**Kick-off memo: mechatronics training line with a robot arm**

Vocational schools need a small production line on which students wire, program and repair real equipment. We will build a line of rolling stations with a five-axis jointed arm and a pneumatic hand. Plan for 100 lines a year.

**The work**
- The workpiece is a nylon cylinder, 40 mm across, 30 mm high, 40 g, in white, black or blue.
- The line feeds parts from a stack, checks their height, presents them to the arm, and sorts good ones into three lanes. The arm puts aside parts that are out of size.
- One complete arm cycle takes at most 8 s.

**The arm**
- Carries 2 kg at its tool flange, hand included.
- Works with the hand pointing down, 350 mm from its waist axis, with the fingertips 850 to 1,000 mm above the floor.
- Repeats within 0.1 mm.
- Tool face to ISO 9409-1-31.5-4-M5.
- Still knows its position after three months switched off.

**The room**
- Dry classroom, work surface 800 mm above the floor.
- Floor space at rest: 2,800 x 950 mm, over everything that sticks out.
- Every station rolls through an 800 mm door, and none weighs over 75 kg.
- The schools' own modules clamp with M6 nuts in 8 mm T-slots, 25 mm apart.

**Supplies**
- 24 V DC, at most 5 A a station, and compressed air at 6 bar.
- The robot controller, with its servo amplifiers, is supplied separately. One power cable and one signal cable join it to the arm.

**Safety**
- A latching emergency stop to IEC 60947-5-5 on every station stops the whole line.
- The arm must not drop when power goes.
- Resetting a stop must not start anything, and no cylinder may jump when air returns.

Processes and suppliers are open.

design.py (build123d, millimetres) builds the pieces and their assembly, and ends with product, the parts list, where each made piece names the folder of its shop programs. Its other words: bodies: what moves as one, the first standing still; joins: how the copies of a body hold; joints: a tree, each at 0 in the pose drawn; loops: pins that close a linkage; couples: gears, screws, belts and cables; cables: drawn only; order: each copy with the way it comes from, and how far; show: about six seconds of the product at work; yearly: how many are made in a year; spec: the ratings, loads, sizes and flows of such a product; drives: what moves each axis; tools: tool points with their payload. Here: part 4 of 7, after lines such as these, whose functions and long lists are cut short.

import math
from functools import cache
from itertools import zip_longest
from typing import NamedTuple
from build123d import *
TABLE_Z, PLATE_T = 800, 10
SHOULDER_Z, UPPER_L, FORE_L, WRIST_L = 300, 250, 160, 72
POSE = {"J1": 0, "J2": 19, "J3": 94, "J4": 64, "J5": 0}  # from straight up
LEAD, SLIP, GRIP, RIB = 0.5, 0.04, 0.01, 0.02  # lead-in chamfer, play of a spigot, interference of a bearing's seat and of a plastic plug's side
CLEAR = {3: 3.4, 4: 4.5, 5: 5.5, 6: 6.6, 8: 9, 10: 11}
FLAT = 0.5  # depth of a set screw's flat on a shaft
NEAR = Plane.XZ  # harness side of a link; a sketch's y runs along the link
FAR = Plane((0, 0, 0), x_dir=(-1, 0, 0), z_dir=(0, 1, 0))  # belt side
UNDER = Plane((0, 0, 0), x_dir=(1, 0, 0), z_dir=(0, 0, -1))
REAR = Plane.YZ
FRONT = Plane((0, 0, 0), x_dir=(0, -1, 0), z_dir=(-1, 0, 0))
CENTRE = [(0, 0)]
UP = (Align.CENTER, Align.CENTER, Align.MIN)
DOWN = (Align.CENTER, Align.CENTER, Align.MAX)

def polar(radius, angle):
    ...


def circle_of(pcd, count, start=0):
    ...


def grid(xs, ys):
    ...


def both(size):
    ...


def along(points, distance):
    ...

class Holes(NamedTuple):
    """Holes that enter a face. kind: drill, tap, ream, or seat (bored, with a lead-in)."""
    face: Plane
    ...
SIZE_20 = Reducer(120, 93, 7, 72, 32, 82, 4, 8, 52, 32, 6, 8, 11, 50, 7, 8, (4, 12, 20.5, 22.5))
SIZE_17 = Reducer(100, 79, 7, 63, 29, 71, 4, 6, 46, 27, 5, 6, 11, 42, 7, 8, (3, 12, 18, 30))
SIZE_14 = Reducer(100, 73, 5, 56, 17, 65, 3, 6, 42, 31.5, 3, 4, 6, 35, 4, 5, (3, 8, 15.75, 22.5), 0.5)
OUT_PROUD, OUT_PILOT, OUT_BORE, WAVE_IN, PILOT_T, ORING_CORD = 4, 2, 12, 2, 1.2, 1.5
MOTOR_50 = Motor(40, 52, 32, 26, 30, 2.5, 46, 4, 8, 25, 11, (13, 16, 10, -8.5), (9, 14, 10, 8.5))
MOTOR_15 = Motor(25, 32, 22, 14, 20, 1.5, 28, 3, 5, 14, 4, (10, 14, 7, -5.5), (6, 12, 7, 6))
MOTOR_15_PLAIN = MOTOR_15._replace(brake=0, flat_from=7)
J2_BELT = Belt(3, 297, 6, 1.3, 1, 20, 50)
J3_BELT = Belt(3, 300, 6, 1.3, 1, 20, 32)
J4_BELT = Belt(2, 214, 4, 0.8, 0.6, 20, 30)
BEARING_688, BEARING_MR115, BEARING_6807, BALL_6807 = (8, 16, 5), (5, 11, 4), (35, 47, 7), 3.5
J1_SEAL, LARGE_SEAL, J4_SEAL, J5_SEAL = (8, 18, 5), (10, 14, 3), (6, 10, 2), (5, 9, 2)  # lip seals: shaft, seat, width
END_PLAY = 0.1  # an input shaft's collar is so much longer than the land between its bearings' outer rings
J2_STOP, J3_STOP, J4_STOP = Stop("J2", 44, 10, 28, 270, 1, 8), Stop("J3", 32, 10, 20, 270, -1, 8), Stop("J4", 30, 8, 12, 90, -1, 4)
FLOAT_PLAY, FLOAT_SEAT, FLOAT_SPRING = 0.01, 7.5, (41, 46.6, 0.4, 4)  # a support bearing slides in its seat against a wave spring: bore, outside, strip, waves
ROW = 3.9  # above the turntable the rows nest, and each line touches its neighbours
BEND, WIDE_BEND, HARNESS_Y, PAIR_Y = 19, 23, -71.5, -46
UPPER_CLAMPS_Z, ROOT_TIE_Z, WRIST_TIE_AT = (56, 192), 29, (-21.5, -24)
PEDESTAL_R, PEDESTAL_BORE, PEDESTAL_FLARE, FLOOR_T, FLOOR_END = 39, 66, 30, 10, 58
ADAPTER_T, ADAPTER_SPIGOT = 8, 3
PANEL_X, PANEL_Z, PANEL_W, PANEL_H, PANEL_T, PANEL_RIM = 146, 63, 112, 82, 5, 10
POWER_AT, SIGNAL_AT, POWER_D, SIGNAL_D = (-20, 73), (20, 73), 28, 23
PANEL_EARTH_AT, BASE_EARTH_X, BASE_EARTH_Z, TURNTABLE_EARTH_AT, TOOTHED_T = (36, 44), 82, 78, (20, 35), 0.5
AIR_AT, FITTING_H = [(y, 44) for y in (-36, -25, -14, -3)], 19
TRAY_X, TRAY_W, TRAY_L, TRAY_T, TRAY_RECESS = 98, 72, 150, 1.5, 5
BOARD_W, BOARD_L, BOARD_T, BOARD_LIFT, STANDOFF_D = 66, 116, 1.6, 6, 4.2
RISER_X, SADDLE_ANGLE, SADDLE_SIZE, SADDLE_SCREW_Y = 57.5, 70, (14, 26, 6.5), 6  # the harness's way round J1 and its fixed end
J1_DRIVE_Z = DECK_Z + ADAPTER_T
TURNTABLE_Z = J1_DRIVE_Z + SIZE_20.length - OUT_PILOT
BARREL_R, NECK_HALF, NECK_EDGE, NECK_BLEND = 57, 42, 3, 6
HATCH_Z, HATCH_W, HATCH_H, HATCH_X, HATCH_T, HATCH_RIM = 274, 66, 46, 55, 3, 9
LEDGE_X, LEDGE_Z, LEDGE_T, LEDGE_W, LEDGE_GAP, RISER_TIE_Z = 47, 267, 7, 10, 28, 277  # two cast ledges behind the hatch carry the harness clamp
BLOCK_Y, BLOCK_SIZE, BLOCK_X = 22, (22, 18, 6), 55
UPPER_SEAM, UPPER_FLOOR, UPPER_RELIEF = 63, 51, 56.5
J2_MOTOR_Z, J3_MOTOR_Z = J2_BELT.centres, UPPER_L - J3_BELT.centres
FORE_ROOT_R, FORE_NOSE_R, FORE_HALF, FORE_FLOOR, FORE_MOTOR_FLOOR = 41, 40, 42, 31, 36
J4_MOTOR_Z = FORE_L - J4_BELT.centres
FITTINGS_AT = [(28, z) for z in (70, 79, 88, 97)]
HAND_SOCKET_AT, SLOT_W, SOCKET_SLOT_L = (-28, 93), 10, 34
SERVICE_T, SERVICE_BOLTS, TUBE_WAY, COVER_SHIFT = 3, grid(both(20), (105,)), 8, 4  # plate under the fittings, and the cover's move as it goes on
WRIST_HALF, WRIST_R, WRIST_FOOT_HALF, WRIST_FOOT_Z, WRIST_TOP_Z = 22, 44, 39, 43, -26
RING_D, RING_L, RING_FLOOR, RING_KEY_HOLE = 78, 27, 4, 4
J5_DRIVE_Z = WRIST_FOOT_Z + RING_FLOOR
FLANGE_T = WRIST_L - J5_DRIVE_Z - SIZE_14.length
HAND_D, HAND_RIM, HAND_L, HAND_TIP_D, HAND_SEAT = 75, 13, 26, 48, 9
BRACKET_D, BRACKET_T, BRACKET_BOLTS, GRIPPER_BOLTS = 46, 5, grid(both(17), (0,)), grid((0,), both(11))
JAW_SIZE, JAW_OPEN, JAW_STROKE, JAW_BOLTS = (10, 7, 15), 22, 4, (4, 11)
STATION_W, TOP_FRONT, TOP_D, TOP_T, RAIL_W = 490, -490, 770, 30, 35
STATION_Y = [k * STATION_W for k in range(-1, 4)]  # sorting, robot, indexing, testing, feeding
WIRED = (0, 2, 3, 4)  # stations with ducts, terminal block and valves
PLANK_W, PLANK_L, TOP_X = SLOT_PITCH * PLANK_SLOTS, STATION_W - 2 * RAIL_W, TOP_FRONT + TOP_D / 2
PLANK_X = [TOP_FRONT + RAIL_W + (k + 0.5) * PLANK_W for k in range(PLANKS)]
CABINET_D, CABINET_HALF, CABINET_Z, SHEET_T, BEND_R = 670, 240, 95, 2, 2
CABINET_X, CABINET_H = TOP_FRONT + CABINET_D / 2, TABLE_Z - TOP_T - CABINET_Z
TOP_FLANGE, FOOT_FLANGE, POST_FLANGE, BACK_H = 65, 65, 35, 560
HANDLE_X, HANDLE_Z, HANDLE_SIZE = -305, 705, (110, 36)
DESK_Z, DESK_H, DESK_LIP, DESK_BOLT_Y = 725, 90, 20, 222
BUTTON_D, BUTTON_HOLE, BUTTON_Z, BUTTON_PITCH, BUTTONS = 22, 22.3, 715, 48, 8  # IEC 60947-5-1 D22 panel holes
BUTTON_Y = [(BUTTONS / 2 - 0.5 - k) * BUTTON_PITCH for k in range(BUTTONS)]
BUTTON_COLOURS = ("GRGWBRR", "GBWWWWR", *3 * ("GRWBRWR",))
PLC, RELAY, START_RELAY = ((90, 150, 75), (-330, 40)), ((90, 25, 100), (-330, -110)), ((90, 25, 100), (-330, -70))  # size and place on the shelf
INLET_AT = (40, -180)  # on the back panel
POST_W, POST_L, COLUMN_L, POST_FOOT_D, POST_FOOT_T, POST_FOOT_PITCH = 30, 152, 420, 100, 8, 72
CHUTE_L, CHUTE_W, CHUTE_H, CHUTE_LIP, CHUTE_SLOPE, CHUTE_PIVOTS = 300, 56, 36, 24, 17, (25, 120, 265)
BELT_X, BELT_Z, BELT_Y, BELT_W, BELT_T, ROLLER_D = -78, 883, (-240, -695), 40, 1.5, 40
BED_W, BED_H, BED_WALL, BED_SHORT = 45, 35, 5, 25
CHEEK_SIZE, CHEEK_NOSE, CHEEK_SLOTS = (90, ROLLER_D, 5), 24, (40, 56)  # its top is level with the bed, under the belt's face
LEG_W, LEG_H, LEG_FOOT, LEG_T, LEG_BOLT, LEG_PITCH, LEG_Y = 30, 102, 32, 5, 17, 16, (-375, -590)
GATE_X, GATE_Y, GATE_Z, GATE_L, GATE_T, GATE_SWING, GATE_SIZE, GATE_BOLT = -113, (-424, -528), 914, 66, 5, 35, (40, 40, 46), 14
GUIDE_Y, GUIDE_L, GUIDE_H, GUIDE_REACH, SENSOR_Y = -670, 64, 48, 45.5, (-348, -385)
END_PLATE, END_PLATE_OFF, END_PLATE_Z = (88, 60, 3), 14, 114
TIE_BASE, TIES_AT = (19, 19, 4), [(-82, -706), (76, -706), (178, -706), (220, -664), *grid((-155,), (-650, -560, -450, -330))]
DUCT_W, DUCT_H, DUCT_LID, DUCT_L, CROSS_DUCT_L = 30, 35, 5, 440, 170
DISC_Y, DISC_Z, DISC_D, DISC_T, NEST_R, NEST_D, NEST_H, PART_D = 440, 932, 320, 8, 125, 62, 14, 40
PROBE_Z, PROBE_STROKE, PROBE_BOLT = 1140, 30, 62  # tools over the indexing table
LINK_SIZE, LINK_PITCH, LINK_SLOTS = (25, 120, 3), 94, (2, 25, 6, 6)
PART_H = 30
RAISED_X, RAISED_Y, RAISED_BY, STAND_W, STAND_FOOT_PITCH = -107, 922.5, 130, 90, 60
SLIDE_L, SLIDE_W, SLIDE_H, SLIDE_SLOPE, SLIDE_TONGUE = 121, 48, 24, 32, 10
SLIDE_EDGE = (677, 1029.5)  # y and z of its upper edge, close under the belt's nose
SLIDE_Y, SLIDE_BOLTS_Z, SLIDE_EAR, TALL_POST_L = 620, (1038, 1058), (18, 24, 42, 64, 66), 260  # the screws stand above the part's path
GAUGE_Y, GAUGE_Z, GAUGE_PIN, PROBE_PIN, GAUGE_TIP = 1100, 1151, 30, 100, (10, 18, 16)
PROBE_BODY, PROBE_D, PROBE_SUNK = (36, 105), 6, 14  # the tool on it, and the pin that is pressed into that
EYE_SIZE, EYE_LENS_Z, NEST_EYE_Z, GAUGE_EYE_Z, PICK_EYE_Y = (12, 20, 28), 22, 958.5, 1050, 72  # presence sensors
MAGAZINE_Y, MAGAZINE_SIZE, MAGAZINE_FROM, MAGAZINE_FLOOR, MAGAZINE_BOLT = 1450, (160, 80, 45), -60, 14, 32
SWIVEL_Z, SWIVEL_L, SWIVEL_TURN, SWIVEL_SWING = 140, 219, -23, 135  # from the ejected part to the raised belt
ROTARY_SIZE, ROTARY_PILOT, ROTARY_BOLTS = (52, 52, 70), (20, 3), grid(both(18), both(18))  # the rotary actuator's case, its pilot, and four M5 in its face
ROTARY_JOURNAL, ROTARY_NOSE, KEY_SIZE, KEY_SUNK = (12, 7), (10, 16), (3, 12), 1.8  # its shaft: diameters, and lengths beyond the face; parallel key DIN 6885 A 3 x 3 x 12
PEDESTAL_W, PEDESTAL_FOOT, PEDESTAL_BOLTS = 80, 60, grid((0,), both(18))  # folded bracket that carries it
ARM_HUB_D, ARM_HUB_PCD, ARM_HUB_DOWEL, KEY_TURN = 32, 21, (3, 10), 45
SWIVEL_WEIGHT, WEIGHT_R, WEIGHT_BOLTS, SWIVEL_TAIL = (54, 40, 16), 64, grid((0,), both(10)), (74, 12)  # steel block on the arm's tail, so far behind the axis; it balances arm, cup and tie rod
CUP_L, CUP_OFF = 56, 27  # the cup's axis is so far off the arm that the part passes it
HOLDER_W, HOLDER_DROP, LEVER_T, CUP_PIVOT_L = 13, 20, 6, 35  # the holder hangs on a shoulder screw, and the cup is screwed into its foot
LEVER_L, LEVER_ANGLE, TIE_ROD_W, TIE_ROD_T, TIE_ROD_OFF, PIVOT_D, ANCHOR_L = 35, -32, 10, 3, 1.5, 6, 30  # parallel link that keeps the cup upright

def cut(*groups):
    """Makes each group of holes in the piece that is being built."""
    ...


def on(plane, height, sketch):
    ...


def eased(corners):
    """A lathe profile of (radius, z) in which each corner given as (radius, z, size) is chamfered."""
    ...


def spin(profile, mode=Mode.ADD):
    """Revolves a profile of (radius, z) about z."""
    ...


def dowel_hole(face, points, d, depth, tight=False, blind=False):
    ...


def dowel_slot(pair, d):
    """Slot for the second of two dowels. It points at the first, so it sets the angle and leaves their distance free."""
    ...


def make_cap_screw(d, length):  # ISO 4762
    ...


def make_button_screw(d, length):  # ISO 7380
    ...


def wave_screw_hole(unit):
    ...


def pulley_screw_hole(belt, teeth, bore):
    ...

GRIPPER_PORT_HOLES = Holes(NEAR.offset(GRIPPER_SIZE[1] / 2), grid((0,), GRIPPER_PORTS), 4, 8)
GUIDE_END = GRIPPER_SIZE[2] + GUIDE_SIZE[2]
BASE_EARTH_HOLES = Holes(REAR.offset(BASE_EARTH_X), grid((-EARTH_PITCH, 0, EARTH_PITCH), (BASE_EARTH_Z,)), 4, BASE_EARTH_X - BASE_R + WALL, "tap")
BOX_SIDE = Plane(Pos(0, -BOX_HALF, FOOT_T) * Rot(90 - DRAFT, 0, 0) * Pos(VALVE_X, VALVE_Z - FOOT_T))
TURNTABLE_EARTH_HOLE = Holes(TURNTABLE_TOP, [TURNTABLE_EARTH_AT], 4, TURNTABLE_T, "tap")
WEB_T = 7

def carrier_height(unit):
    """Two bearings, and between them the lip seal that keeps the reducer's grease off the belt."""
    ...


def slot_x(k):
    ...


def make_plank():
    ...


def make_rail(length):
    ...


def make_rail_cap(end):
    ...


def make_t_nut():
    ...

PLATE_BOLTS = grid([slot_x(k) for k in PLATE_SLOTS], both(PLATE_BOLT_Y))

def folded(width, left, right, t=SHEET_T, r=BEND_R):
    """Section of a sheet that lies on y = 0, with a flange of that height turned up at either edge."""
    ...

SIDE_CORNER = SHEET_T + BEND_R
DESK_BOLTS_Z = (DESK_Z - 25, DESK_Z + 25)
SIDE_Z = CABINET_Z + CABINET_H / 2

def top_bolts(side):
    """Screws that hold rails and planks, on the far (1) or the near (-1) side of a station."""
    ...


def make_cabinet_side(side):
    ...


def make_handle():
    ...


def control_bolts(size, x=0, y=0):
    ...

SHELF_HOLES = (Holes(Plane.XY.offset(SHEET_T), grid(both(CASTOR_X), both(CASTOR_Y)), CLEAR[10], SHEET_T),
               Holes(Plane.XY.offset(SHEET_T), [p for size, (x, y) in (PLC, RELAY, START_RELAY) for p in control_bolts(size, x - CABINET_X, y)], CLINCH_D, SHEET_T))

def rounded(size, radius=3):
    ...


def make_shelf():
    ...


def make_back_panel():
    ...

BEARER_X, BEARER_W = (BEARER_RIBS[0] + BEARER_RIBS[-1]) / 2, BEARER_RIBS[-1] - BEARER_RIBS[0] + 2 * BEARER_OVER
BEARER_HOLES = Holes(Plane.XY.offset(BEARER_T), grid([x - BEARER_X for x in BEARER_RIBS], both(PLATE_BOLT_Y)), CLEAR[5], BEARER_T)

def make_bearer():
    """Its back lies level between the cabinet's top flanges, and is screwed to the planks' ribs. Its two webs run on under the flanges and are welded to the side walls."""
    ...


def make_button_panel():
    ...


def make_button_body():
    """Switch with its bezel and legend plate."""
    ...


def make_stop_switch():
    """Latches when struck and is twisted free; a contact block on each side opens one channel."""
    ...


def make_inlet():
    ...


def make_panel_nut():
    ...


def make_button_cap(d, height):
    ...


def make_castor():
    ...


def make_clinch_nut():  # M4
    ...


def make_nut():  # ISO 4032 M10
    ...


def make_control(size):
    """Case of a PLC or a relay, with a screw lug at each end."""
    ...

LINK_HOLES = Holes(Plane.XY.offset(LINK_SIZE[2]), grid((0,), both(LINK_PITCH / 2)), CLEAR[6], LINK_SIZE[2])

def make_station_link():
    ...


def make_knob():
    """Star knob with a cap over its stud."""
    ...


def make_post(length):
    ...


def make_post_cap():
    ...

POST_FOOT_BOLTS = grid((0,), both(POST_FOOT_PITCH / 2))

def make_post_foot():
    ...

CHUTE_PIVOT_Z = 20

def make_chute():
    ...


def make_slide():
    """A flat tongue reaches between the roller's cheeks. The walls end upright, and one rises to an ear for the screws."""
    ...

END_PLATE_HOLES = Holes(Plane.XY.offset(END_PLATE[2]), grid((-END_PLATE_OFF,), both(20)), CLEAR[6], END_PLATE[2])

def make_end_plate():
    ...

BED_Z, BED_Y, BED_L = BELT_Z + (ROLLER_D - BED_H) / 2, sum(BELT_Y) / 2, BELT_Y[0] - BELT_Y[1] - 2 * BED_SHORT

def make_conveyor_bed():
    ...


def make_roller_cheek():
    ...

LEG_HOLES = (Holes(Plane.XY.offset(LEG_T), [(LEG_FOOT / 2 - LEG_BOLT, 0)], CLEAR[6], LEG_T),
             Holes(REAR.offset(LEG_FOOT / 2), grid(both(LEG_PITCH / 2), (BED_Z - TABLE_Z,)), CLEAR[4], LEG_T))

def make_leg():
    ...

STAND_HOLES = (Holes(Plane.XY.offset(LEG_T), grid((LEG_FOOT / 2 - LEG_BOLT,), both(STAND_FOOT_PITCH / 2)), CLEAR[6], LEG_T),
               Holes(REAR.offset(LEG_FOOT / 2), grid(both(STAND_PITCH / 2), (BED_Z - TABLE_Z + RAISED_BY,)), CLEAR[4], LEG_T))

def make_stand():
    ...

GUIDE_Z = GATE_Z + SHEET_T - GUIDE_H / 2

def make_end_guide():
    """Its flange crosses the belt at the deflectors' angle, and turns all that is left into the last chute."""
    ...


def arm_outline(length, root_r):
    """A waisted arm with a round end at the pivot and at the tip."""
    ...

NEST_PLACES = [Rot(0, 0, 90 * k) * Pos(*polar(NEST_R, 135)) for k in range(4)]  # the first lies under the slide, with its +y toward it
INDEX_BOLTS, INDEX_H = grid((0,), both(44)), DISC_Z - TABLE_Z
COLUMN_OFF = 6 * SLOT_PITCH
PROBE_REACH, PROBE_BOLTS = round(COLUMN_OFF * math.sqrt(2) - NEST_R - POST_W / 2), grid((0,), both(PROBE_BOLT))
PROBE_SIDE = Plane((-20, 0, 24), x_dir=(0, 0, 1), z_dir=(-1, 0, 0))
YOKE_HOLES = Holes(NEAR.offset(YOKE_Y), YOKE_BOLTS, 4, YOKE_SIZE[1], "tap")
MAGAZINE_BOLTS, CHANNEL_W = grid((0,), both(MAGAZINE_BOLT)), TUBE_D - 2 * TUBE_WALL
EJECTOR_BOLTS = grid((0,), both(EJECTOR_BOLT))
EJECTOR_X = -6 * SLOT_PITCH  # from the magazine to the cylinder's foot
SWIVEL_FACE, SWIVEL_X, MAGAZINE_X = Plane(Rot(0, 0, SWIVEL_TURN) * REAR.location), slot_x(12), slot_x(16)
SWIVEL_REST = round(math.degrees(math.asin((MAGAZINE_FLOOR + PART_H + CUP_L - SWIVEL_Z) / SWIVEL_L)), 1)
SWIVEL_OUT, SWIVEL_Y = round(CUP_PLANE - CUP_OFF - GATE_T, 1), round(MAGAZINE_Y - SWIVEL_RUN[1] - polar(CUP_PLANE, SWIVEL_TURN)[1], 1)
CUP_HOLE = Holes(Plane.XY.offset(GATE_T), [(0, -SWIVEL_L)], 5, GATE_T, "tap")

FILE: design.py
PEDESTAL_FRONT, LEVER_END = SWIVEL_OUT + GATE_T + TIE_ROD_OFF - 0.1 - ANCHOR_L, polar(LEVER_L, LEVER_ANGLE)
ARM_HUB_L = round(SWIVEL_OUT - PEDESTAL_FRONT + LEG_T - ROTARY_JOURNAL[1], 1)
LEVER_Z = TIE_ROD_OFF + TIE_ROD_T + 0.1
PEDESTAL_FACE = REAR.offset(PEDESTAL_FRONT)
ANCHOR_HOLE = Holes(PEDESTAL_FACE, along([LEVER_END], SWIVEL_Z), 5, LEG_T, "tap")
PEDESTAL_HOLES = (Holes(Plane.XY.offset(LEG_T), [polar(y, 90 - SWIVEL_TURN) for _, y in PEDESTAL_BOLTS], CLEAR[6], LEG_T), Holes(PEDESTAL_FACE, along(ROTARY_BOLTS, SWIVEL_Z), CLEAR[5], LEG_T), ANCHOR_HOLE)
ROTARY_HOLES = Holes(Plane.XY, ROTARY_BOLTS, 5, 10, "tap")


@cache
def make_swivel_pedestal():
    """Its foot holes lie askew, along a slot of the top. The upright carries the actuator and the tie rod's anchor."""
    with BuildPart() as pedestal:
        extrude(NEAR.shift_origin((PEDESTAL_FRONT - PEDESTAL_FOOT / 2, 0, 0)) * folded(PEDESTAL_FOOT, 0, SWIVEL_Z + ROTARY_SIZE[1] / 2 + 2, LEG_T, LEG_T), PEDESTAL_W / 2, both=True)
        fillet(pedestal.edges().filter_by(Axis.X).group_by(Axis.Z)[-1], 8)
        cut(*PEDESTAL_HOLES, Holes(PEDESTAL_FACE, [(0, SWIVEL_Z)], ROTARY_PILOT[0] + 0.3, LEG_T))
    return pedestal.part


@cache
def make_swivel_drive():
    """From its mounting face."""
    with BuildPart() as body:
        extrude(rounded(ROTARY_SIZE, 6), -ROTARY_SIZE[2])
        Cylinder(ROTARY_PILOT[0] / 2, ROTARY_PILOT[1], align=UP)
        Cylinder(ROTARY_JOURNAL[0] / 2 + 0.05, 2 * (ROTARY_SIZE[2] - 10), mode=Mode.SUBTRACT)
        cut(ROTARY_HOLES)
    return body.part


@cache
def make_swivel_shaft():
    """From the actuator's mounting face; its key is drawn as one with it"""
    (journal, shoulder), (nose, length), tail = ROTARY_JOURNAL, ROTARY_NOSE, 10.05 - ROTARY_SIZE[2]
    with BuildPart() as shaft:
        spin(eased([(0, tail), (journal / 2, tail), (journal / 2, shoulder), ((nose - GRIP) / 2, shoulder), ((nose - GRIP) / 2, shoulder + length, LEAD), (0, shoulder + length)]))
        with BuildSketch(REAR.offset(nose / 2 - KEY_SUNK)):
            with Locations((0, shoulder + length / 2)):
                SlotOverall(KEY_SIZE[1], KEY_SIZE[0], rotation=90)
        extrude(amount=KEY_SIZE[0])
    return shaft.part


KEY_TOP = ROTARY_NOSE[0] / 2 - KEY_SUNK + KEY_SIZE[0]
KEYWAY_TOP = KEY_TOP + 0.2
ARM_HUB_PROFILE = eased([(ROTARY_NOSE[0] / 2, 0, 0.3), (ARM_HUB_D / 2, 0, LEAD), (ARM_HUB_D / 2, ARM_HUB_L, LEAD), (ROTARY_NOSE[0] / 2, ARM_HUB_L, 0.3)])
ARM_HUB_HOLES = (Holes(Plane.XY.offset(ARM_HUB_L), circle_of(ARM_HUB_PCD, 2, 90 - KEY_TURN), 4, 9, "tap", True),
                 dowel_hole(Plane.XY.offset(ARM_HUB_L), circle_of(ARM_HUB_PCD, 2, -KEY_TURN), ARM_HUB_DOWEL[0], ARM_HUB_DOWEL[1] - GATE_T, True, True),
                 Holes(REAR.offset(ARM_HUB_D / 2), [(0, ROTARY_NOSE[1] / 2)], 4, ARM_HUB_D / 2 - KEY_TOP + 2, "tap"))
SWIVEL_DOWELS = circle_of(ARM_HUB_PCD, 2)
SWIVEL_ARM_HOLES = (Holes(CUP_HOLE.face, circle_of(ARM_HUB_PCD, 2, 90), CLEAR[4], GATE_T), dowel_hole(CUP_HOLE.face, SWIVEL_DOWELS[:1], ARM_HUB_DOWEL[0], GATE_T), CUP_HOLE,
                    Holes(CUP_HOLE.face, along(WEIGHT_BOLTS, WEIGHT_R), CLEAR[4], GATE_T))
WEIGHT_HOLES = Holes(Plane.XY.offset(SWIVEL_WEIGHT[2]), WEIGHT_BOLTS, 4, 9, "tap", True)


@cache
def make_swivel_hub():
    """Fitted on the shaft's key, which a set screw locks. Two screws and two dowels hold the arm on its face."""
    with BuildPart() as hub:
        spin(ARM_HUB_PROFILE)
        Box(KEYWAY_TOP, KEY_SIZE[0], ARM_HUB_L, align=(Align.MIN, Align.CENTER, Align.MIN), mode=Mode.SUBTRACT)
        cut(*ARM_HUB_HOLES)
    return hub.part


ANCHOR_TAP = Holes(Plane.XY.offset(ANCHOR_L), CENTRE, 5, 8, "tap")


@cache
def make_anchor():
    """Hexagon spacer that holds the tie rod's fixed end."""
    with BuildPart() as spacer:
        with BuildSketch():
            RegularPolygon(4, 6, major_radius=False)
        extrude(amount=ANCHOR_L)
        Cylinder(2.5, 7, align=DOWN)
        cut(ANCHOR_TAP)
    return spacer.part


@cache
def make_shoulder_screw(head):
    """From the foot of its shoulder, which is so long."""
    with BuildPart() as screw:
        spin([(0, -5), (2.5, -5), (2.5, 0), (PIVOT_D / 2 - 0.025, 0), (PIVOT_D / 2 - 0.025, head), (4.5, head), (4.5, head + 3), (0, head + 3)])
        with BuildSketch(Plane.XY.offset(head + 3)):
            RegularPolygon(1.5, 6, major_radius=False)
        extrude(amount=-2, mode=Mode.SUBTRACT)
    return screw.part


TIE_ROD_HOLES = Holes(Plane.XY.offset(TIE_ROD_T), [(0, 0), (0, -SWIVEL_L)], PIVOT_D, TIE_ROD_T, "ream")


@cache
def make_tie_rod():
    with BuildPart() as rod:
        with BuildSketch():
            SlotCenterPoint((0, -SWIVEL_L / 2), (0, 0), TIE_ROD_W)
        extrude(amount=TIE_ROD_T)
        cut(TIE_ROD_HOLES)
    return rod.part


@cache
def make_swivel_arm():
    with BuildPart() as arm:
        extrude(arm_outline(SWIVEL_L, ARM_HUB_D / 2), GATE_T)
        with BuildSketch():  # tail for the counterweight
            SlotCenterPoint((0, SWIVEL_TAIL[0] / 2), (0, 0), SWIVEL_TAIL[1])
        extrude(amount=GATE_T)
        extrude(dowel_slot(SWIVEL_DOWELS, ARM_HUB_DOWEL[0]), GATE_T, mode=Mode.SUBTRACT)
        cut(*SWIVEL_ARM_HOLES)
    return arm.part


@cache
def make_counterweight():
    with BuildPart() as weight:
        extrude(rounded(SWIVEL_WEIGHT), SWIVEL_WEIGHT[2])
        cut(WEIGHT_HOLES)
    return weight.part


@cache
def make_cup_spacer():
    with BuildPart() as spacer:
        Cylinder(5, LEVER_Z - 0.1, align=UP)
        Cylinder(PIVOT_D / 2 + 0.1, LEVER_Z, align=UP, mode=Mode.SUBTRACT)
    return spacer.part


HOLDER_TOP = CUP_PIVOT_L - 0.1
LEVER_HOLE = Holes(UNDER.offset(-LEVER_Z), [polar(LEVER_L, 90 - LEVER_ANGLE)], 5, LEVER_T, "tap")
HOLDER_BORE = Holes(Plane.XY.offset(HOLDER_TOP), CENTRE, PIVOT_D, HOLDER_TOP - LEVER_Z, "ream")
HOLDER_CUP_HOLE = Holes(FRONT.offset(HOLDER_DROP), [(0, CUP_OFF)], 5, 8, "tap", True)


def holder_outline(lever=False):
    """The block round the pivot, which hangs toward -x; with the lever for the tie rod, if asked."""
    with BuildSketch() as outline:
        with Locations((-HOLDER_DROP, 0)):
            RectangleRounded(HOLDER_DROP + HOLDER_W / 2, HOLDER_W, 2, align=(Align.MIN, Align.CENTER))
        if lever:
            SlotCenterPoint(polar(LEVER_L / 2, LEVER_ANGLE - 90), (0, 0), TIE_ROD_W)
            fillet([v for v in outline.vertices() if abs(v.Y + HOLDER_W / 2) < 1e-6 and 3 - HOLDER_DROP < v.X < HOLDER_W / 2 - 3], 3.5)
    return outline.sketch


@cache
def make_cup_holder():
    with BuildPart() as holder:
        extrude(on(Plane.XY, LEVER_Z, holder_outline(True)), LEVER_T)
        extrude(on(Plane.XY, LEVER_Z, holder_outline()), HOLDER_BORE.depth)
        cut(HOLDER_BORE, LEVER_HOLE, HOLDER_CUP_HOLE)
    return holder.part


@cache
def make_suction_cup():
    """From the foot of its stem: the ejector, and a bellows that gives on the part."""
    end = CUP_L - HOLDER_DROP
    with BuildPart() as cup:
        spin([(0, -6), (2.5, -6), (2.5, 0), (5, 0), (5, end - 16), (12, end - 11), (7, end - 6), (14, end), (0, end)])
    return cup.part


# ================================================================ Air and wiring
@cache
def make_duct(length):
    with BuildPart() as duct:
        Box(DUCT_W - 1.5, length, DUCT_H, align=UP)
        with Locations((0, 0, DUCT_H)):
            Box(DUCT_W, length, DUCT_LID, align=DOWN)
        with Locations((0, 0, 1.5)):
            Box(DUCT_W - 4.5, length, DUCT_H - 3, align=UP, mode=Mode.SUBTRACT)
        with BuildSketch(REAR):
            with Locations((0, DUCT_H / 2)), GridLocations(12, 1, length // 12 - 1, 1):
                Rectangle(5.5, DUCT_H - 12)
        extrude(amount=DUCT_W, both=True, mode=Mode.SUBTRACT)
    return duct.part


@cache
def make_tie_base():
    with BuildPart() as base:
        extrude(rounded(TIE_BASE, 2), TIE_BASE[2] / 2)
        Box(9, 9, TIE_BASE[2], align=UP)
        with Locations((0, 0, TIE_BASE[2] / 2)), PolarLocations(0, 2, angular_range=180):  # ways for the tie
            Box(9, 4, 1.2, align=UP, mode=Mode.SUBTRACT)
    return base.part


TERMINAL_BOLTS, MANIFOLD_BOLTS, VALVES_Y = grid((0,), both(96)), grid((0,), both(44)), (-20, 0, 20)


@cache
def make_terminal_block():
    with BuildPart() as block:
        Box(30, 208, 3, align=UP)
        Box(62, 172, 16, align=UP)
        with Locations((-8, 0)):
            Box(30, 164, 36, align=UP)
        with Locations((-8, 0, 36)), GridLocations(14, 13, 2, 12):
            Box(6, 6, 6, mode=Mode.SUBTRACT)
        cut(Holes(Plane.XY.offset(3), TERMINAL_BOLTS, CLEAR[6], 3))
    return block.part


@cache
def make_terminal_plug():
    with BuildPart() as plug:
        with BuildSketch(REAR.offset(11)):
            Polygon((-26, 16), (26, 16), (26, 34), (8, 58), (-8, 58), (-26, 34), align=None)
        extrude(amount=16)
    return plug.part


MANIFOLD_INLET, INLET_OFF, INLET_H = Holes(NEAR.offset(33), [(0, 14)], 8, 8, "tap"), 12, 18


@cache
def make_manifold():
    with BuildPart() as manifold:
        Box(24, 104, 3, align=UP)
        Box(56, 66, 22, align=UP)
        cut(Holes(Plane.XY.offset(3), MANIFOLD_BOLTS, CLEAR[6], 3), MANIFOLD_INLET)
    return manifold.part


@cache
def make_inlet_elbow():
    """From the manifold's end face; the hose comes down into it, against y."""
    with BuildPart() as elbow:
        with BuildSketch():
            RegularPolygon(7, 6, major_radius=False)
        extrude(amount=5)
        Cylinder(MANIFOLD_INLET.d / 2, 7, align=DOWN)
        Cylinder(5.5, INLET_OFF, align=UP)
        with Locations(FAR.location * Pos(0, INLET_OFF, -6)):
            Cylinder(6, INLET_H + 6, align=UP)
    return elbow.part


VALVE_PORTS, THROTTLE_H = Holes(Plane.XY.offset(40), [(10, 0), (-10, 0)], 4, 8), 20


@cache
def make_station_valve():
    with BuildPart() as valve:
        Box(54, 19, 28, align=UP)
        with Locations(*VALVE_PORTS.points):
            Cylinder(5, 40, align=UP)
        cut(VALVE_PORTS)
    return valve.part


@cache
def make_port_plug():
    with BuildPart() as plug:
        spin(eased([(0, -8), (2, -8, 0.3), (2, 0), (2, 6), (3.5, 8), (3.5, 12, 1), (0, 12)]))
    return plug.part


@cache
def make_throttle():
    """Lets the air in freely and meters it out; its needle is set from the side."""
    with BuildPart() as throttle:
        spin(eased([(0, -8), (2, -8, 0.3), (2, 0), (4.5, 0), (4.5, THROTTLE_H, LEAD), (0, THROTTLE_H)]))
        with Locations(REAR.location * Pos(0, THROTTLE_H / 2)):
            Cylinder(3, 13, align=UP)
    return throttle.part


@cache
def make_valve_coil():
    with BuildPart() as coil:
        Box(36, 19, 28, align=(Align.MAX, Align.CENTER, Align.MIN))
        with Locations((-36, 0, 4)):
            Box(24, 16, 22, align=(Align.MAX, Align.CENTER, Align.MIN))
        with Locations(FRONT.location * Pos(0, 12, 60)):  # knurled nut of the coil
            Cylinder(6.5, 3, align=UP)
        with Locations((-6, 0, 28)):  # hand override
            Cylinder(2, 1, align=UP)
    return coil.part


@cache
def make_silencer():
    with BuildPart() as silencer:
        spin([(0, 0), (6.5, 0), (6.5, 8), (5.5, 8), (3.5, 24), (0, 24)])
    return silencer.part


SERVICE_HOLES = Holes(UNDER, grid(both(LEG_PITCH / 2), (0,)), 4, 9, "tap")


@cache
def make_service_unit():
    """Heads of the filter-regulator and the lubricator, from their rear face; y is up."""
    with BuildPart() as unit:
        with Locations((0, 10)):
            Box(84, 40, 40, align=UP)
        with Locations(FAR.location * Pos(21, 20, 30)):
            Cone(18, 13, 22, align=UP)
            Cylinder(13, 68, align=UP)
        with Locations(FAR.location * Pos(-21, 20, 30)):
            Cylinder(7, 28, align=UP)
        with Locations((-21, 16, 40)):
            Cylinder(21, 20, align=UP)
        with Locations(FRONT.location * Pos(-10, 20, 42)):  # plug for the room's air hose
            Cylinder(6, 18, align=UP)
        with Locations((53, -2, 20)):  # shut-off valve, soft-start and dump valve, and outlets
            Box(22, 44, 22)
        with Locations(REAR.location * Pos(10, 20, 64)):  # needle that sets how slowly the line fills
            Cylinder(4, 7, align=UP)
        cut(SERVICE_HOLES)
    return unit.part


@cache
def make_dump_coil():
    """With current, the service unit fills the line through its soft-start needle, and opens fully at half the pressure; without, it shuts the supply off and vents the line."""
    with BuildPart() as coil:
        Box(22, 22, 30, align=UP)
    return coil.part


@cache
def make_shut_off_knob():
    with BuildPart() as knob:
        spin(eased([(0, 0), (8, 0), (8, 10, 2), (0, 10)]))
    return knob.part


@cache
def make_bowl():
    with BuildPart() as bowl:
        spin(eased([(0, 0), (16, 0), (16, 52, 6), (3, 52), (3, 60), (0, 60)]))
        with Locations((0, 0, 26)), PolarLocations(16, 6):  # sight slots in the guard
            Box(2, 4, 26, mode=Mode.SUBTRACT)
    return bowl.part


@cache
def make_gauge_face():
    """Reads from 0 to 10 bar; the needle stands at 5."""
    with BuildPart() as face:
        Cylinder(18, 1.5, align=UP)
        with Locations((0, 0, 1.5)):
            with PolarLocations(14.5, 11, -45, 270, endpoint=True):
                Box(4, 0.6, 0.6, mode=Mode.SUBTRACT)
            Cylinder(2, 1, align=UP)
            Box(1, 12, 0.6, align=(Align.CENTER, Align.MIN, Align.MIN))
    return face.part


@cache
def make_workpiece():
    with BuildPart() as part:
        spin(eased([(0, 0), (PART_D / 2, 0, 1.5), (PART_D / 2, PART_H, 1.5), (8, PART_H), (8, PART_H / 2), (0, PART_H / 2)]))
    return part.part


# ================================================================ Where everything stands
def at(plane, height=0, x=0, y=0, turn=0):
    return plane.offset(height).location * Pos(x, y) * Rot(0, 0, turn)


def spots(frame, points, z=0):
    return [frame * Pos(x, y, z) for x, y in points]


def heads(frame, holes, lift):
    """Places of the screws that go into these holes through a piece that thick."""
    return [frame * place * Pos(0, 0, lift) for place in holes.places]


def set_screw_at(frame, hole, bore):
    return frame * at(REAR, bore / 2 - FLAT + 4, *hole.points[0])


def output_dowel_at(frame, unit):
    return frame * Pos(*unit.dowel_at()[0], -unit.length - unit.dowel[1] / 2)


FLIP = Rot(180, 0, 0)
BASE = Pos(0, 0, TABLE_Z + PLATE_T)
SHOULDER = BASE * Rot(0, 0, POSE["J1"])
UPPER = SHOULDER * Pos(0, 0, SHOULDER_Z) * Rot(0, -POSE["J2"], 0)
FORE = UPPER * Pos(0, 0, UPPER_L) * Rot(0, -POSE["J3"], 0)
WRIST = FORE * Pos(0, 0, FORE_L) * Rot(0, -POSE["J4"], 0)
TOOL = WRIST * Pos(0, 0, WRIST_L) * Rot(0, 0, POSE["J5"])

J1_DRIVE, J5_DRIVE = BASE * at(UNDER, -J1_DRIVE_Z), WRIST * at(UNDER, -J5_DRIVE_Z)
J2_DRIVE, J2_OUT = (link * at(FAR, UPPER_FLOOR + SIZE_20.flange_t, 0, z) for link, z in ((UPPER, 0), (SHOULDER, SHOULDER_Z)))
J3_DRIVE, J3_OUT = (link * at(FAR, UPPER_FLOOR + SIZE_17.flange_t, 0, z) for link, z in ((UPPER, UPPER_L), (FORE, 0)))
J4_DRIVE, J4_OUT = (link * at(FAR, FORE_FLOOR + SIZE_14.flange_t, 0, z) for link, z in ((FORE, FORE_L), (WRIST, 0)))
LARGE_MOTORS = [J1_DRIVE * at(UNDER, -ADAPTER_T), UPPER * at(FAR, UPPER_FLOOR, 0, J2_MOTOR_Z), UPPER * at(FAR, UPPER_FLOOR, 0, J3_MOTOR_Z)]
J4_MOTOR, J5_MOTOR = FORE * at(FAR, FORE_MOTOR_FLOOR, 0, J4_MOTOR_Z), J5_DRIVE * at(UNDER, -RING_FLOOR)
LARGE_ENDS = [motor * Pos(0, 0, -MOTOR_50.length) * Rot(0, 0, turn) for motor, turn in zip(LARGE_MOTORS, (90, 0, 0))]
SMALL_ENDS = [J4_MOTOR * Pos(0, 0, -MOTOR_15.length), J5_MOTOR * Pos(0, 0, -MOTOR_15_PLAIN.length) * Rot(0, 0, -90)]
J2_PULLEY, J3_PULLEY, J4_PULLEY = (drive * Pos(0, 0, carrier_height(unit)) for drive, unit in ((J2_DRIVE, SIZE_20), (J3_DRIVE, SIZE_17), (J4_DRIVE, SIZE_14)))
LARGE_PINIONS = [motor * Pos(0, 0, SIZE_20.flange_t + carrier_height(SIZE_20)) for motor in LARGE_MOTORS[1:]]
J4_PINION = J4_MOTOR * Pos(0, 0, FORE_FLOOR + SIZE_14.flange_t + carrier_height(SIZE_14) - FORE_MOTOR_FLOOR)
LARGE_POWER, LARGE_SIGNAL, SMALL_POWER, SMALL_SIGNAL = ([end * Pos(plug[3], 0) for end in ends] for ends, motor in ((LARGE_ENDS, MOTOR_50), (SMALL_ENDS, MOTOR_15)) for plug in (motor.power, motor.signal))
LARGE_INPUT_BEARINGS = [drive * Pos(0, 0, z - PILOT_T) for drive in (J2_DRIVE, J3_DRIVE) for z in (0, BEARING_688[2] + LARGE_SEAL[2] + END_PLAY)]
SMALL_INPUT_BEARINGS = [J4_DRIVE * Pos(0, 0, z - PILOT_T) for z in (0, BEARING_MR115[2] + J4_SEAL[2] + END_PLAY)]
STUBS = [UPPER * at(NEAR, UPPER_FLOOR), UPPER * at(NEAR, UPPER_FLOOR, 0, UPPER_L), FORE * at(NEAR, FORE_FLOOR, 0, FORE_L)]
GROOVES = [link * at(NEAR, half - stop.depth, 0, z) for link, half, stop, z in ((SHOULDER, NECK_HALF, J2_STOP, SHOULDER_Z), (FORE, FORE_HALF, J3_STOP, 0), (WRIST, WRIST_HALF, J4_STOP, 0))]
BEARING_SPRINGS = [link * at(NEAR, half - FLOAT_SEAT, 0, z) for link, half, z in ((SHOULDER, NECK_HALF, SHOULDER_Z), (FORE, FORE_HALF, 0), (WRIST, WRIST_HALF, 0))]
CLAMP_RINGS = [out * at(UNDER, unit.length + WEB_T) for out, unit in ((J2_OUT, SIZE_20), (J3_OUT, SIZE_17))]
SET_SCREWS = [*(set_screw_at(drive, wave_screw_hole(unit), unit.bore) for drive, unit in ((J1_DRIVE, SIZE_20), (J2_DRIVE, SIZE_20), (J3_DRIVE, SIZE_17), (J4_DRIVE, SIZE_14), (J5_DRIVE, SIZE_14))),
              *(set_screw_at(place, pulley_screw_hole(belt, teeth, bore), bore) for place, belt, teeth, bore in (
                  (J2_PULLEY, J2_BELT, J2_BELT.large, 8), (J3_PULLEY, J3_BELT, J3_BELT.large, 8), (J4_PULLEY, J4_BELT, J4_BELT.large, 5),
                  (LARGE_PINIONS[0], J2_BELT, J2_BELT.small, 8), (LARGE_PINIONS[1], J2_BELT, J2_BELT.small, 8), (J4_PINION, J4_BELT, J4_BELT.small, 5)))]
TURNTABLE = SHOULDER * Pos(0, 0, TURNTABLE_Z)
PANEL, HATCH = BASE * at(REAR, PANEL_X), SHOULDER * at(REAR, HATCH_X)
EARTHS = [PANEL * Pos(*PANEL_EARTH_AT) * FLIP, *(BASE * place * Rot(0, 0, 90) for place in BASE_EARTH_HOLES.places), TURNTABLE * TURNTABLE_EARTH_HOLE.places[0] * Rot(0, 0, 135)]
POWER_SOCKET, SIGNAL_SOCKET = spots(PANEL, [POWER_AT, SIGNAL_AT], PANEL_T)
SADDLE = BASE * Rot(0, 0, SADDLE_ANGLE) * Pos(RISER_X, 0, FLOOR_T)
TRAY = BASE * Pos(0, 0, TRAY_RECESS - TRAY_T)
BOARD = TRAY * Pos(TRAY_X, 0, BOARD_LIFT)
VALVE = BASE * BOX_SIDE.location
BLOCK = SHOULDER * at(FRONT, BLOCK_X, -BLOCK_Y, SHOULDER_Z)
CLAMPS = [SHOULDER * at(REAR, LEDGE_X, 0, LEDGE_Z), UPPER * at(NEAR, UPPER_FLOOR, 0, UPPER_CLAMPS_Z[0]), UPPER * at(NEAR, UPPER_SEAM, 0, UPPER_CLAMPS_Z[1])]
UPPER_COVERS, FORE_COVERS = [UPPER * at(side, UPPER_SEAM) for side in (FAR, NEAR)], [FORE * at(side, FORE_HALF) for side in (FAR, NEAR)]
SERVICE_PLATE = FORE * at(NEAR, FORE_FLOOR)
FORE_FITTINGS, HAND_SOCKET = spots(SERVICE_PLATE, FITTINGS_AT, SERVICE_T), SERVICE_PLATE * Pos(*HAND_SOCKET_AT, SERVICE_T)
CAP = WRIST * at(UNDER, -WRIST_TOP_Z)
LEAD_CLAMP = SERVICE_PLATE * Pos(0, SERVICE_BOLTS[0][1], SERVICE_T)
# The harness is tied before and behind each of J2, J3 and J4, and twists between the two ties
TRUNK_TIES = [SHOULDER * Pos(BEND + WIDE_BEND, 0, RISER_TIE_Z) * Rot(0, 0, 90), UPPER * Pos(0, HARNESS_Y, UPPER_CLAMPS_Z[0]) * FLIP]

BRANCH_TIES = [UPPER * Pos(0, HARNESS_Y - ROW / 2, UPPER_CLAMPS_Z[1]) * FLIP, FORE * Pos(0, -ROW / 2, ROOT_TIE_Z) * FLIP]
PAIR_TIES = [FORE * Pos(0, PAIR_Y, SERVICE_BOLTS[0][1]) * FLIP, WRIST * Pos(WRIST_TIE_AT[0], 0, WRIST_TIE_AT[1]) * Rot(0, 0, -90)]
FLANGE, BRACKET = TOOL * Pos(0, 0, -FLANGE_T), TOOL * Pos(0, 0, HAND_L)
GRIPPER = BRACKET * Pos(0, 0, BRACKET_T)
JAWS = [GRIPPER * Pos(0, 0, GUIDE_END) * Rot(0, 0, turn) for turn in (0, 180)]
FINGERS = [jaw * at(NEAR, JAW_OPEN) for jaw in JAWS]
HAND_LINES = {1: -15, 3: -25}  # the fittings that feed the hand, and the way their elbows point: up, clear of the upper arm's cheek
ELBOWS = [*(FORE_FITTINGS[k] * Pos(0, 0, FITTING_H) * Rot(0, 0, turn) for k, turn in HAND_LINES.items()), *(GRIPPER * place for place in GRIPPER_PORT_HOLES.places)]
# The hand's two hoses are tied together at these places. They run over the back of the forearm, ahead of where the upper arm comes at the elbow's limit, and down the far side
HOSE_TIES = [frame * Plane(place, x_dir=Vector(flat).cross(Vector(ahead)), z_dir=ahead).location for frame, place, ahead, flat in (
    (FORE, (62, 10, 80), (-0.1, 1, 0.1), (1, 0, 0)), (FORE, (42, 60, 104), (-0.6, 0.4, 0.7), (1, 0, 1)), (FORE, (6, 70, 190), (-0.1, -0.1, 1), (1, -1, 0)), (TOOL, (94, 24, 2), (-0.3, -0.6, 0.75), (0, -1, 0)))]

STATIONS = [Pos(0, y) for y in STATION_Y]
TOP = Pos(0, 0, TABLE_Z)
LYING = Pos(0, 0, TABLE_Z - TOP_T) * Rot(90, 0, 0)  # a section stands upright and runs along y
LONG_RAILS = [station * Pos(TOP_X, 0) * Rot(0, 0, turn) * Pos(PLANK_L / 2, 0) * LYING for station in STATIONS for turn in (90, -90)]
SHORT_RAILS = [station * Pos(TOP_X, 0) * Rot(0, 0, turn) * Pos(TOP_D / 2 - RAIL_W, 0) * LYING for station in STATIONS for turn in (180, 0)]
LEFT_CAPS, RIGHT_CAPS = ([rail * Pos(0, 0, end) for rail in LONG_RAILS] for end in both(TOP_D / 2))
FAR_SIDES, NEAR_SIDES = ([station * Pos(CABINET_X, 0, SIDE_Z) * at(plane, -CABINET_HALF) for station in STATIONS] for plane in (NEAR, FAR))
SHELVES = [station * Pos(CABINET_X, 0, CABINET_Z + SHEET_T) for station in STATIONS]
BACKS = [station * at(REAR, TOP_FRONT + CABINET_D, 0, CABINET_Z + SIDE_CORNER + BACK_H / 2) for station in STATIONS]
BEARER = Pos(BEARER_X, 0, TABLE_Z - TOP_T) * FLIP
DESKS = [station * at(REAR, TOP_FRONT - SHEET_T, 0, DESK_Z) for station in STATIONS]
BUTTON_PLACES = [station * at(FRONT, SHEET_T - TOP_FRONT, -y, BUTTON_Z) for station in STATIONS for y in BUTTON_Y]
BUTTON_KINDS = "".join(colours + "S" for colours in BUTTON_COLOURS)
PLCS = [station * Pos(*PLC[1], CABINET_Z + 2 * SHEET_T) for station in STATIONS]
INLETS = [back * Pos(*INLET_AT, SHEET_T) for back in BACKS]
RELAY_PLACE, START_PLACE = (Pos(*place, CABINET_Z + 2 * SHEET_T) for _, place in (RELAY, START_RELAY))
CONTROL_FIXINGS = [*(place for plc in PLCS for place in spots(plc, control_bolts(PLC[0]))), *spots(RELAY_PLACE, control_bolts(RELAY[0])), *spots(START_PLACE, control_bolts(START_RELAY[0]))]
DESK_FIXINGS = [station * at(REAR, TOP_FRONT, y, z) for station in STATIONS for y in both(DESK_BOLT_Y) for z in DESK_BOLTS_Z]
LINKS = [TOP * Pos(slot_x(slot), y + STATION_W / 2) for slot, y in zip(LINK_SLOTS, STATION_Y)]
RAIL_SLOT_Y = STATION_Y[0] - (STATION_W - RAIL_W) / 2
FEET = spots(TOP, [(slot_x(5), -107), *((slot_x(17), y + 8) for y in GATE_Y), (slot_x(17), RAIL_SLOT_Y + POST_FOOT_PITCH / 2), (slot_x(17) + COLUMN_OFF, DISC_Y + COLUMN_OFF),
                   (slot_x(17), GAUGE_Y), (slot_x(15), SLIDE_Y)])
POSTS = [foot * Pos(0, 0, POST_FOOT_T) * Rot(0, 0, turn) for foot, turn in zip(FEET, (0, 0, 0, 0, -45, -90, -90))]
POST_LENGTHS = 4 * [POST_L] + 2 * [COLUMN_L] + [TALL_POST_L]
CHUTE_AT = ((FAR, 116, 1, 180), (NEAR, 102, 0, 0), (NEAR, 102, 0, 0), (FAR, 102, 0, 0))  # face of the post, height, pivot hole, heading
CHUTE_PIVOTS_AT = [post * at(face, POST_W / 2, 0, z) for post, (face, z, _, _) in zip(POSTS, CHUTE_AT)]
CHUTES = [Pos((pivot * Pos(0, 0, CHUTE_W / 2)).position) * Rot(0, 0, turn) * Rot(0, CHUTE_SLOPE, 0) * Pos(-CHUTE_PIVOTS[hole], 0, -CHUTE_PIVOT_Z)
          for pivot, (_, _, hole, turn) in zip(CHUTE_PIVOTS_AT, CHUTE_AT)]
END_PLATE_AT = POSTS[3] * at(NEAR, POST_W / 2, END_PLATE_OFF, END_PLATE_Z)


def on_post(k, face, z):
    return POSTS[k] * at(face, POST_W / 2, 0, z - TABLE_Z - POST_FOOT_T)


PROBE, GAUGE, SLIDE_FIXINGS = on_post(4, NEAR, PROBE_Z), on_post(5, NEAR, GAUGE_Z), [on_post(6, NEAR, z) for z in SLIDE_BOLTS_Z]
SLIDE = Pos(SLIDE_FIXINGS[0].position.X - SLIDE_W / 2, *SLIDE_EDGE) * Rot(0, 0, -90) * Rot(0, SLIDE_SLOPE, 0) * Pos(0, 0, -SHEET_T)
TRANSDUCER = GAUGE * PROBE_SIDE.location
PROBE_BRACKETS = [frame * YOKE_HOLES.face.location for frame in (PROBE, GAUGE)]
PROBE_PINS = [bracket * Pos(0, PROBE_REACH, -PROBE_SUNK) for bracket in PROBE_BRACKETS]
# They look at the nest under the slide, at the place where the part is set on the raised belt, and at the ejected part
EYES = [on_post(6, NEAR, NEST_EYE_Z) * Rot(0, 0, -90), on_post(5, FRONT, GAUGE_EYE_Z) * Rot(0, 0, -90), TOP * Pos(slot_x(19), MAGAZINE_Y + PICK_EYE_Y) * Rot(0, 0, 180)]
CONVEYORS = [Location(), Pos(RAISED_X, RAISED_Y, RAISED_BY) * Rot(0, 0, 180) * Pos(-BELT_X, -BED_Y)]
ROLLERS = [conveyor * at(FRONT, -BELT_X, -y, BELT_Z) for conveyor in CONVEYORS for y in BELT_Y]
CHEEKS = [roller * side * Pos(0, 0, BED_W / 2) for roller, turn in zip(ROLLERS, 2 * (0, 180)) for side in (Rot(0, 0, turn), Rot(0, 0, turn) * FLIP)]
GEARBOXES = [cheek * Pos(0, 0, CHEEK_SIZE[2]) for cheek in CHEEKS[::4]]
LEG_FEET = [*spots(TOP, [(BELT_X - BED_W / 2 - LEG_BOLT, y) for y in LEG_Y]), TOP * Pos(slot_x(27), -358) * Rot(0, 0, 180)]
LEGS = [foot * Pos(LEG_BOLT - LEG_FOOT / 2, 0) for foot in LEG_FEET]
STAND = CONVEYORS[1] * Pos(BELT_X - BED_W / 2 - LEG_FOOT / 2, sum(GATE_Y) / 2, TABLE_Z - RAISED_BY)
GUIDE = at(REAR, BELT_X - BED_W / 2 - CHEEK_SIZE[2] - SHEET_T, GUIDE_Y, GUIDE_Z)
SENSORS = [at(REAR, BELT_X + BED_W / 2, y, BED_Z) for y in SENSOR_Y]
GATE_BODIES = [at(FRONT, BED_W / 2 - BELT_X, -y, BELT_Z) for y in GATE_Y]
GATES = [Pos(GATE_X, y, GATE_Z) for y in GATE_Y]
SERVICE = LEG_FEET[2] * at(REAR, LEG_BOLT, 0, BED_Z - TABLE_Z)
INDEX = TOP * Pos(slot_x(17), DISC_Y)
DISC = INDEX * Pos(0, 0, INDEX_H)
NESTS = [DISC * place * Pos(0, 0, DISC_T) for place in NEST_PLACES]
MAGAZINE, SWIVEL = TOP * Pos(MAGAZINE_X, MAGAZINE_Y), TOP * Pos(SWIVEL_X, SWIVEL_Y)
EJECTOR, LID, SWIVEL_ARM = MAGAZINE * Pos(EJECTOR_X, 0), MAGAZINE * Pos(0, 0, MAGAZINE_SIZE[2]), SWIVEL * at(SWIVEL_FACE, SWIVEL_OUT, 0, SWIVEL_Z, 90 + SWIVEL_REST)
CUP = SWIVEL_ARM * CUP_HOLE.places[0] * Rot(0, 0, -SWIVEL_REST)
PEDESTAL, ROTARY = SWIVEL * Rot(0, 0, SWIVEL_TURN), SWIVEL * at(SWIVEL_FACE, PEDESTAL_FRONT - LEG_T, 0, SWIVEL_Z)
ARM_HUB, ANCHOR = SWIVEL_ARM * Pos(0, 0, -ARM_HUB_L) * Rot(0, 0, KEY_TURN), PEDESTAL * ANCHOR_HOLE.places[0]
TIE_ROD = ANCHOR * Pos(0, 0, ANCHOR_L + 0.1) * Rot(0, 0, 90 + SWIVEL_REST)
TIE_ROD_PINS = [ANCHOR * Pos(0, 0, ANCHOR_L), CUP * LEVER_HOLE.places[0]]
STACK = [MAGAZINE * Pos(0, 0, MAGAZINE_FLOOR + k * PART_H) for k in range(4)]
DUCTS = spots(TOP, [(x, STATION_Y[k] - 10) for k in WIRED for x in (TOP_FRONT + RAIL_W, TOP_FRONT + RAIL_W + DUCT_W + CROSS_DUCT_L)])
CROSS_DUCT = DUCTS[0] * Pos((DUCT_W + CROSS_DUCT_L) / 2, -74) * Rot(0, 0, 90)
TERMINALS = spots(TOP, [(slot_x(3), STATION_Y[k] + 40) for k in WIRED])
MANIFOLDS = spots(TOP, [(slot_x(4), STATION_Y[k] - 155) for k in WIRED])
VALVES = [manifold * Pos(0, y, 22) for manifold in MANIFOLDS for y in VALVES_Y]
INLET_ELBOWS = [manifold * MANIFOLD_INLET.places[0] for manifold in MANIFOLDS]
CYLINDER_VALVES, VACUUM_VALVE = (0, 1, 3, 6, 10, 11), 9  # deflectors, probe, gauge, swivel arm and ejector; the other valves are spare, and plugged
THROTTLED = [(k, port) for k in CYLINDER_VALVES for port in (0, 1)]
PLUGGED = [(k, port) for k in range(len(VALVES)) for port in (0, 1) if k not in CYLINDER_VALVES and (k, port) != (VACUUM_VALVE, 0)]
THROTTLES, PORT_PLUGS = ([VALVES[k] * VALVE_PORTS.places[port] * Rot(0, 0, 180 * port) for k, port in ports] for ports in (THROTTLED, PLUGGED))
DUMP_COIL = SERVICE * at(FAR, 20, -53, 20)
WORKPIECES = [CHUTES[chute] * Pos(CHUTE_L - SHEET_T - k * PART_D, 0, SHEET_T) for chute, k in ((1, 1.5), (1, 0.5), (2, 0.5), (3, 0.5), (3, 1.5))]
FOOT_FIXINGS = [place for foot in FEET for place in spots(foot, POST_FOOT_BOLTS)]
LEG_FIXINGS = LEG_FEET + spots(STAND, STAND_HOLES[0].points) + spots(SWIVEL, PEDESTAL_BOLTS)
THIN_FIXINGS = [place for frames, bolts in ((TERMINALS, TERMINAL_BOLTS), (MANIFOLDS, MANIFOLD_BOLTS), ([INDEX], INDEX_BOLTS), ([EJECTOR], EJECTOR_BOLTS))
                for frame in frames for place in spots(frame, bolts)] + EYES[2:]
KNOB_FIXINGS = [place for link in LINKS for place in spots(link, LINK_HOLES.points)]
RAIL_NUT = FOOT_FIXINGS[6] * Rot(0, 0, 90)
TABLE_NUTS = FOOT_FIXINGS[:6] + FOOT_FIXINGS[7:] + LEG_FIXINGS + THIN_FIXINGS + spots(TOP, PLATE_BOLTS) + KNOB_FIXINGS + spots(MAGAZINE, MAGAZINE_BOLTS)
POST_NUTS = CHUTE_PIVOTS_AT + spots(END_PLATE_AT, END_PLATE_HOLES.points) + spots(PROBE, PROBE_BOLTS) + spots(GAUGE, PROBE_BOLTS) + SLIDE_FIXINGS + [eye * Rot(0, 0, 90) for eye in EYES[:2]]


def caps_of(kind):
    return [place for place, letter in zip(BUTTON_PLACES, BUTTON_KINDS) if letter == kind]


if __name__ == "__main__":
    assembly = Compound(children=[
        *[place * make_shelf() for place in SHELVES],  # Shelf
        *[place * make_cabinet_side(-1) for place in NEAR_SIDES],  # Near cabinet side
        *[place * make_cabinet_side(1) for place in FAR_SIDES],  # Far cabinet side
        *[place * make_back_panel() for place in BACKS],  # Back panel
        BEARER * make_bearer(),  # Arm bearer-1
        *[place * make_cap_screw(5, 12) for place in heads(BEARER, BEARER_HOLES, 0)],  # Bearer screw
        *[place * make_handle() for pair in zip([side * Pos(2 * (CABINET_X - HANDLE_X), 0) for side in NEAR_SIDES], FAR_SIDES) for place in pair],  # Handle
        *[place * make_castor() for shelf in SHELVES for place in spots(shelf, SHELF_HOLES[0].points, -SHEET_T)],  # Castor
        *[place * make_nut() for shelf in SHELVES for place in heads(shelf, SHELF_HOLES[0], 0)],  # Castor nut
        *[place * make_control(PLC[0]) for place in PLCS],  # PLC
        *[place * make_inlet() for place in INLETS],  # Power inlet
        *[place * Pos(0, 0, -SHEET_T) * make_panel_nut() for place in INLETS],  # Inlet nut
        RELAY_PLACE * make_control(RELAY[0]),  # Safety relay-1
        START_PLACE * make_control(START_RELAY[0]),  # Start relay-1
        *[place * Pos(0, 0, -SHEET_T) * FLIP * make_clinch_nut() for place in CONTROL_FIXINGS],  # Shelf clinch nut
        *[place * Pos(0, 0, 3) * make_cap_screw(4, 8) for place in CONTROL_FIXINGS],  # Control screw
        *[place * Pos(0, 0, SHEET_T) * make_clinch_nut() for place in DESK_FIXINGS],  # Side clinch nut
        *[place * make_button_panel() for place in DESKS],  # Button panel
        *[place * Pos(0, 0, -SHEET_T) * FLIP * make_button_screw(4, 6) for place in DESK_FIXINGS],  # Button panel screw
        *[place * make_button_body() for place, kind in zip(BUTTON_PLACES, BUTTON_KINDS) if kind != "S"],  # Button
        *[place * make_stop_switch() for place in caps_of("S")],  # Stop switch
        *[place * Pos(0, 0, -SHEET_T) * make_panel_nut() for place in BUTTON_PLACES],  # Button nut
        *[place * make_button_cap(26, 22) for place in caps_of("G")],  # Green cap
        *[place * make_button_cap(26, 22) for place in caps_of("R")],  # Red cap
        *[place * make_button_cap(26, 22) for place in caps_of("W")],  # White cap
        *[place * make_button_cap(26, 22) for place in caps_of("B")],  # Blue cap
        *[place * make_button_cap(40, 36) for place in caps_of("S")],  # Stop cap
        *[station * Pos(x, 0) * LYING * make_plank() for station in STATIONS for x in PLANK_X],  # Slotted plank
        *[place * make_rail(TOP_D) for place in LONG_RAILS],  # Long rail
        *[place * make_rail(PLANK_L) for place in SHORT_RAILS],  # Short rail
        *[place * make_rail_cap(-1) for place in LEFT_CAPS],  # Left rail cap
        *[place * make_rail_cap(1) for place in RIGHT_CAPS],  # Right rail cap
        *[place * FLIP * make_cap_screw(5, 10) for station in STATIONS for place in spots(station, top_bolts(1) + top_bolts(-1), TABLE_Z - TOP_T - SHEET_T)],  # Top screw
        *[place * make_t_nut() for place in TABLE_NUTS],  # Table nut
        RAIL_NUT * make_t_nut(),  # Rail nut-1
        *[place * make_t_nut() for place in POST_NUTS],  # Post nut
        *[place * make_station_link() for place in LINKS],  # Station link
        *[place * Pos(0, 0, LINK_SIZE[2]) * make_knob() for place in KNOB_FIXINGS],  # Knob
        *[place * make_post_foot() for place in FEET],  # Post foot
        *[place * make_post(POST_L) for place in POSTS[:4]],  # Post
        *[place * make_post(COLUMN_L) for place in POSTS[4:6]],  # Column
        POSTS[6] * make_post(TALL_POST_L),  # Tall post-1
        *[place * Pos(0, 0, length) * make_post_cap() for place, length in zip(POSTS, POST_LENGTHS)],  # Post cap
        *[place * Pos(0, 0, 4) * FLIP * make_button_screw(6, 16) for place in FEET],  # Post screw
        *[place * Pos(0, 0, POST_FOOT_T) * make_button_screw(6, 16) for place in FOOT_FIXINGS],  # Post foot screw
        *[place * Pos(0, 0, 3) * make_button_screw(6, 10) for place in THIN_FIXINGS],  # Module screw
        *[place * Pos(0, 0, lift) * make_button_screw(6, 10) for place, lift in zip(POST_NUTS, 4 * [SHEET_T] + 6 * [3] + 2 * [SHEET_T] + 2 * [3])],  # Slot screw
        *[place * make_chute() for place in CHUTES],  # Chute
        SLIDE * make_slide(),  # Slide-1
        END_PLATE_AT * make_end_plate(),  # End plate-1
        *[place * Pos(BELT_X, BED_Y, BED_Z) * make_conveyor_bed() for place in CONVEYORS],  # Conveyor bed
        STAND * make_stand(),  # Stand-1
        *[place * make_cap_screw(4, 10) for place in spots(STAND * at(FRONT, LEG_T - LEG_FOOT / 2), STAND_HOLES[1].points)],  # Stand screw
        *[place * make_leg() for place in LEGS],  # Leg
        *[place * Pos(0, 0, LEG_T) * make_button_screw(6, 12) for place in LEG_FIXINGS],  # Leg foot screw
        *[place * make_cap_screw(4, 10) for leg in LEGS for place in spots(leg * at(FRONT, LEG_T - LEG_FOOT / 2), LEG_HOLES[1].points)],  # Leg screw
        *[place * make_roller_cheek() for place in CHEEKS],  # Roller cheek
        *[place * make_cap_screw(4, 10) for cheek in CHEEKS[:2] + CHEEKS[3:] for place in spots(cheek, grid(CHEEK_SLOTS, (0,)), CHEEK_SIZE[2])],  # Cheek screw
        GUIDE * make_end_guide(),  # End guide-1
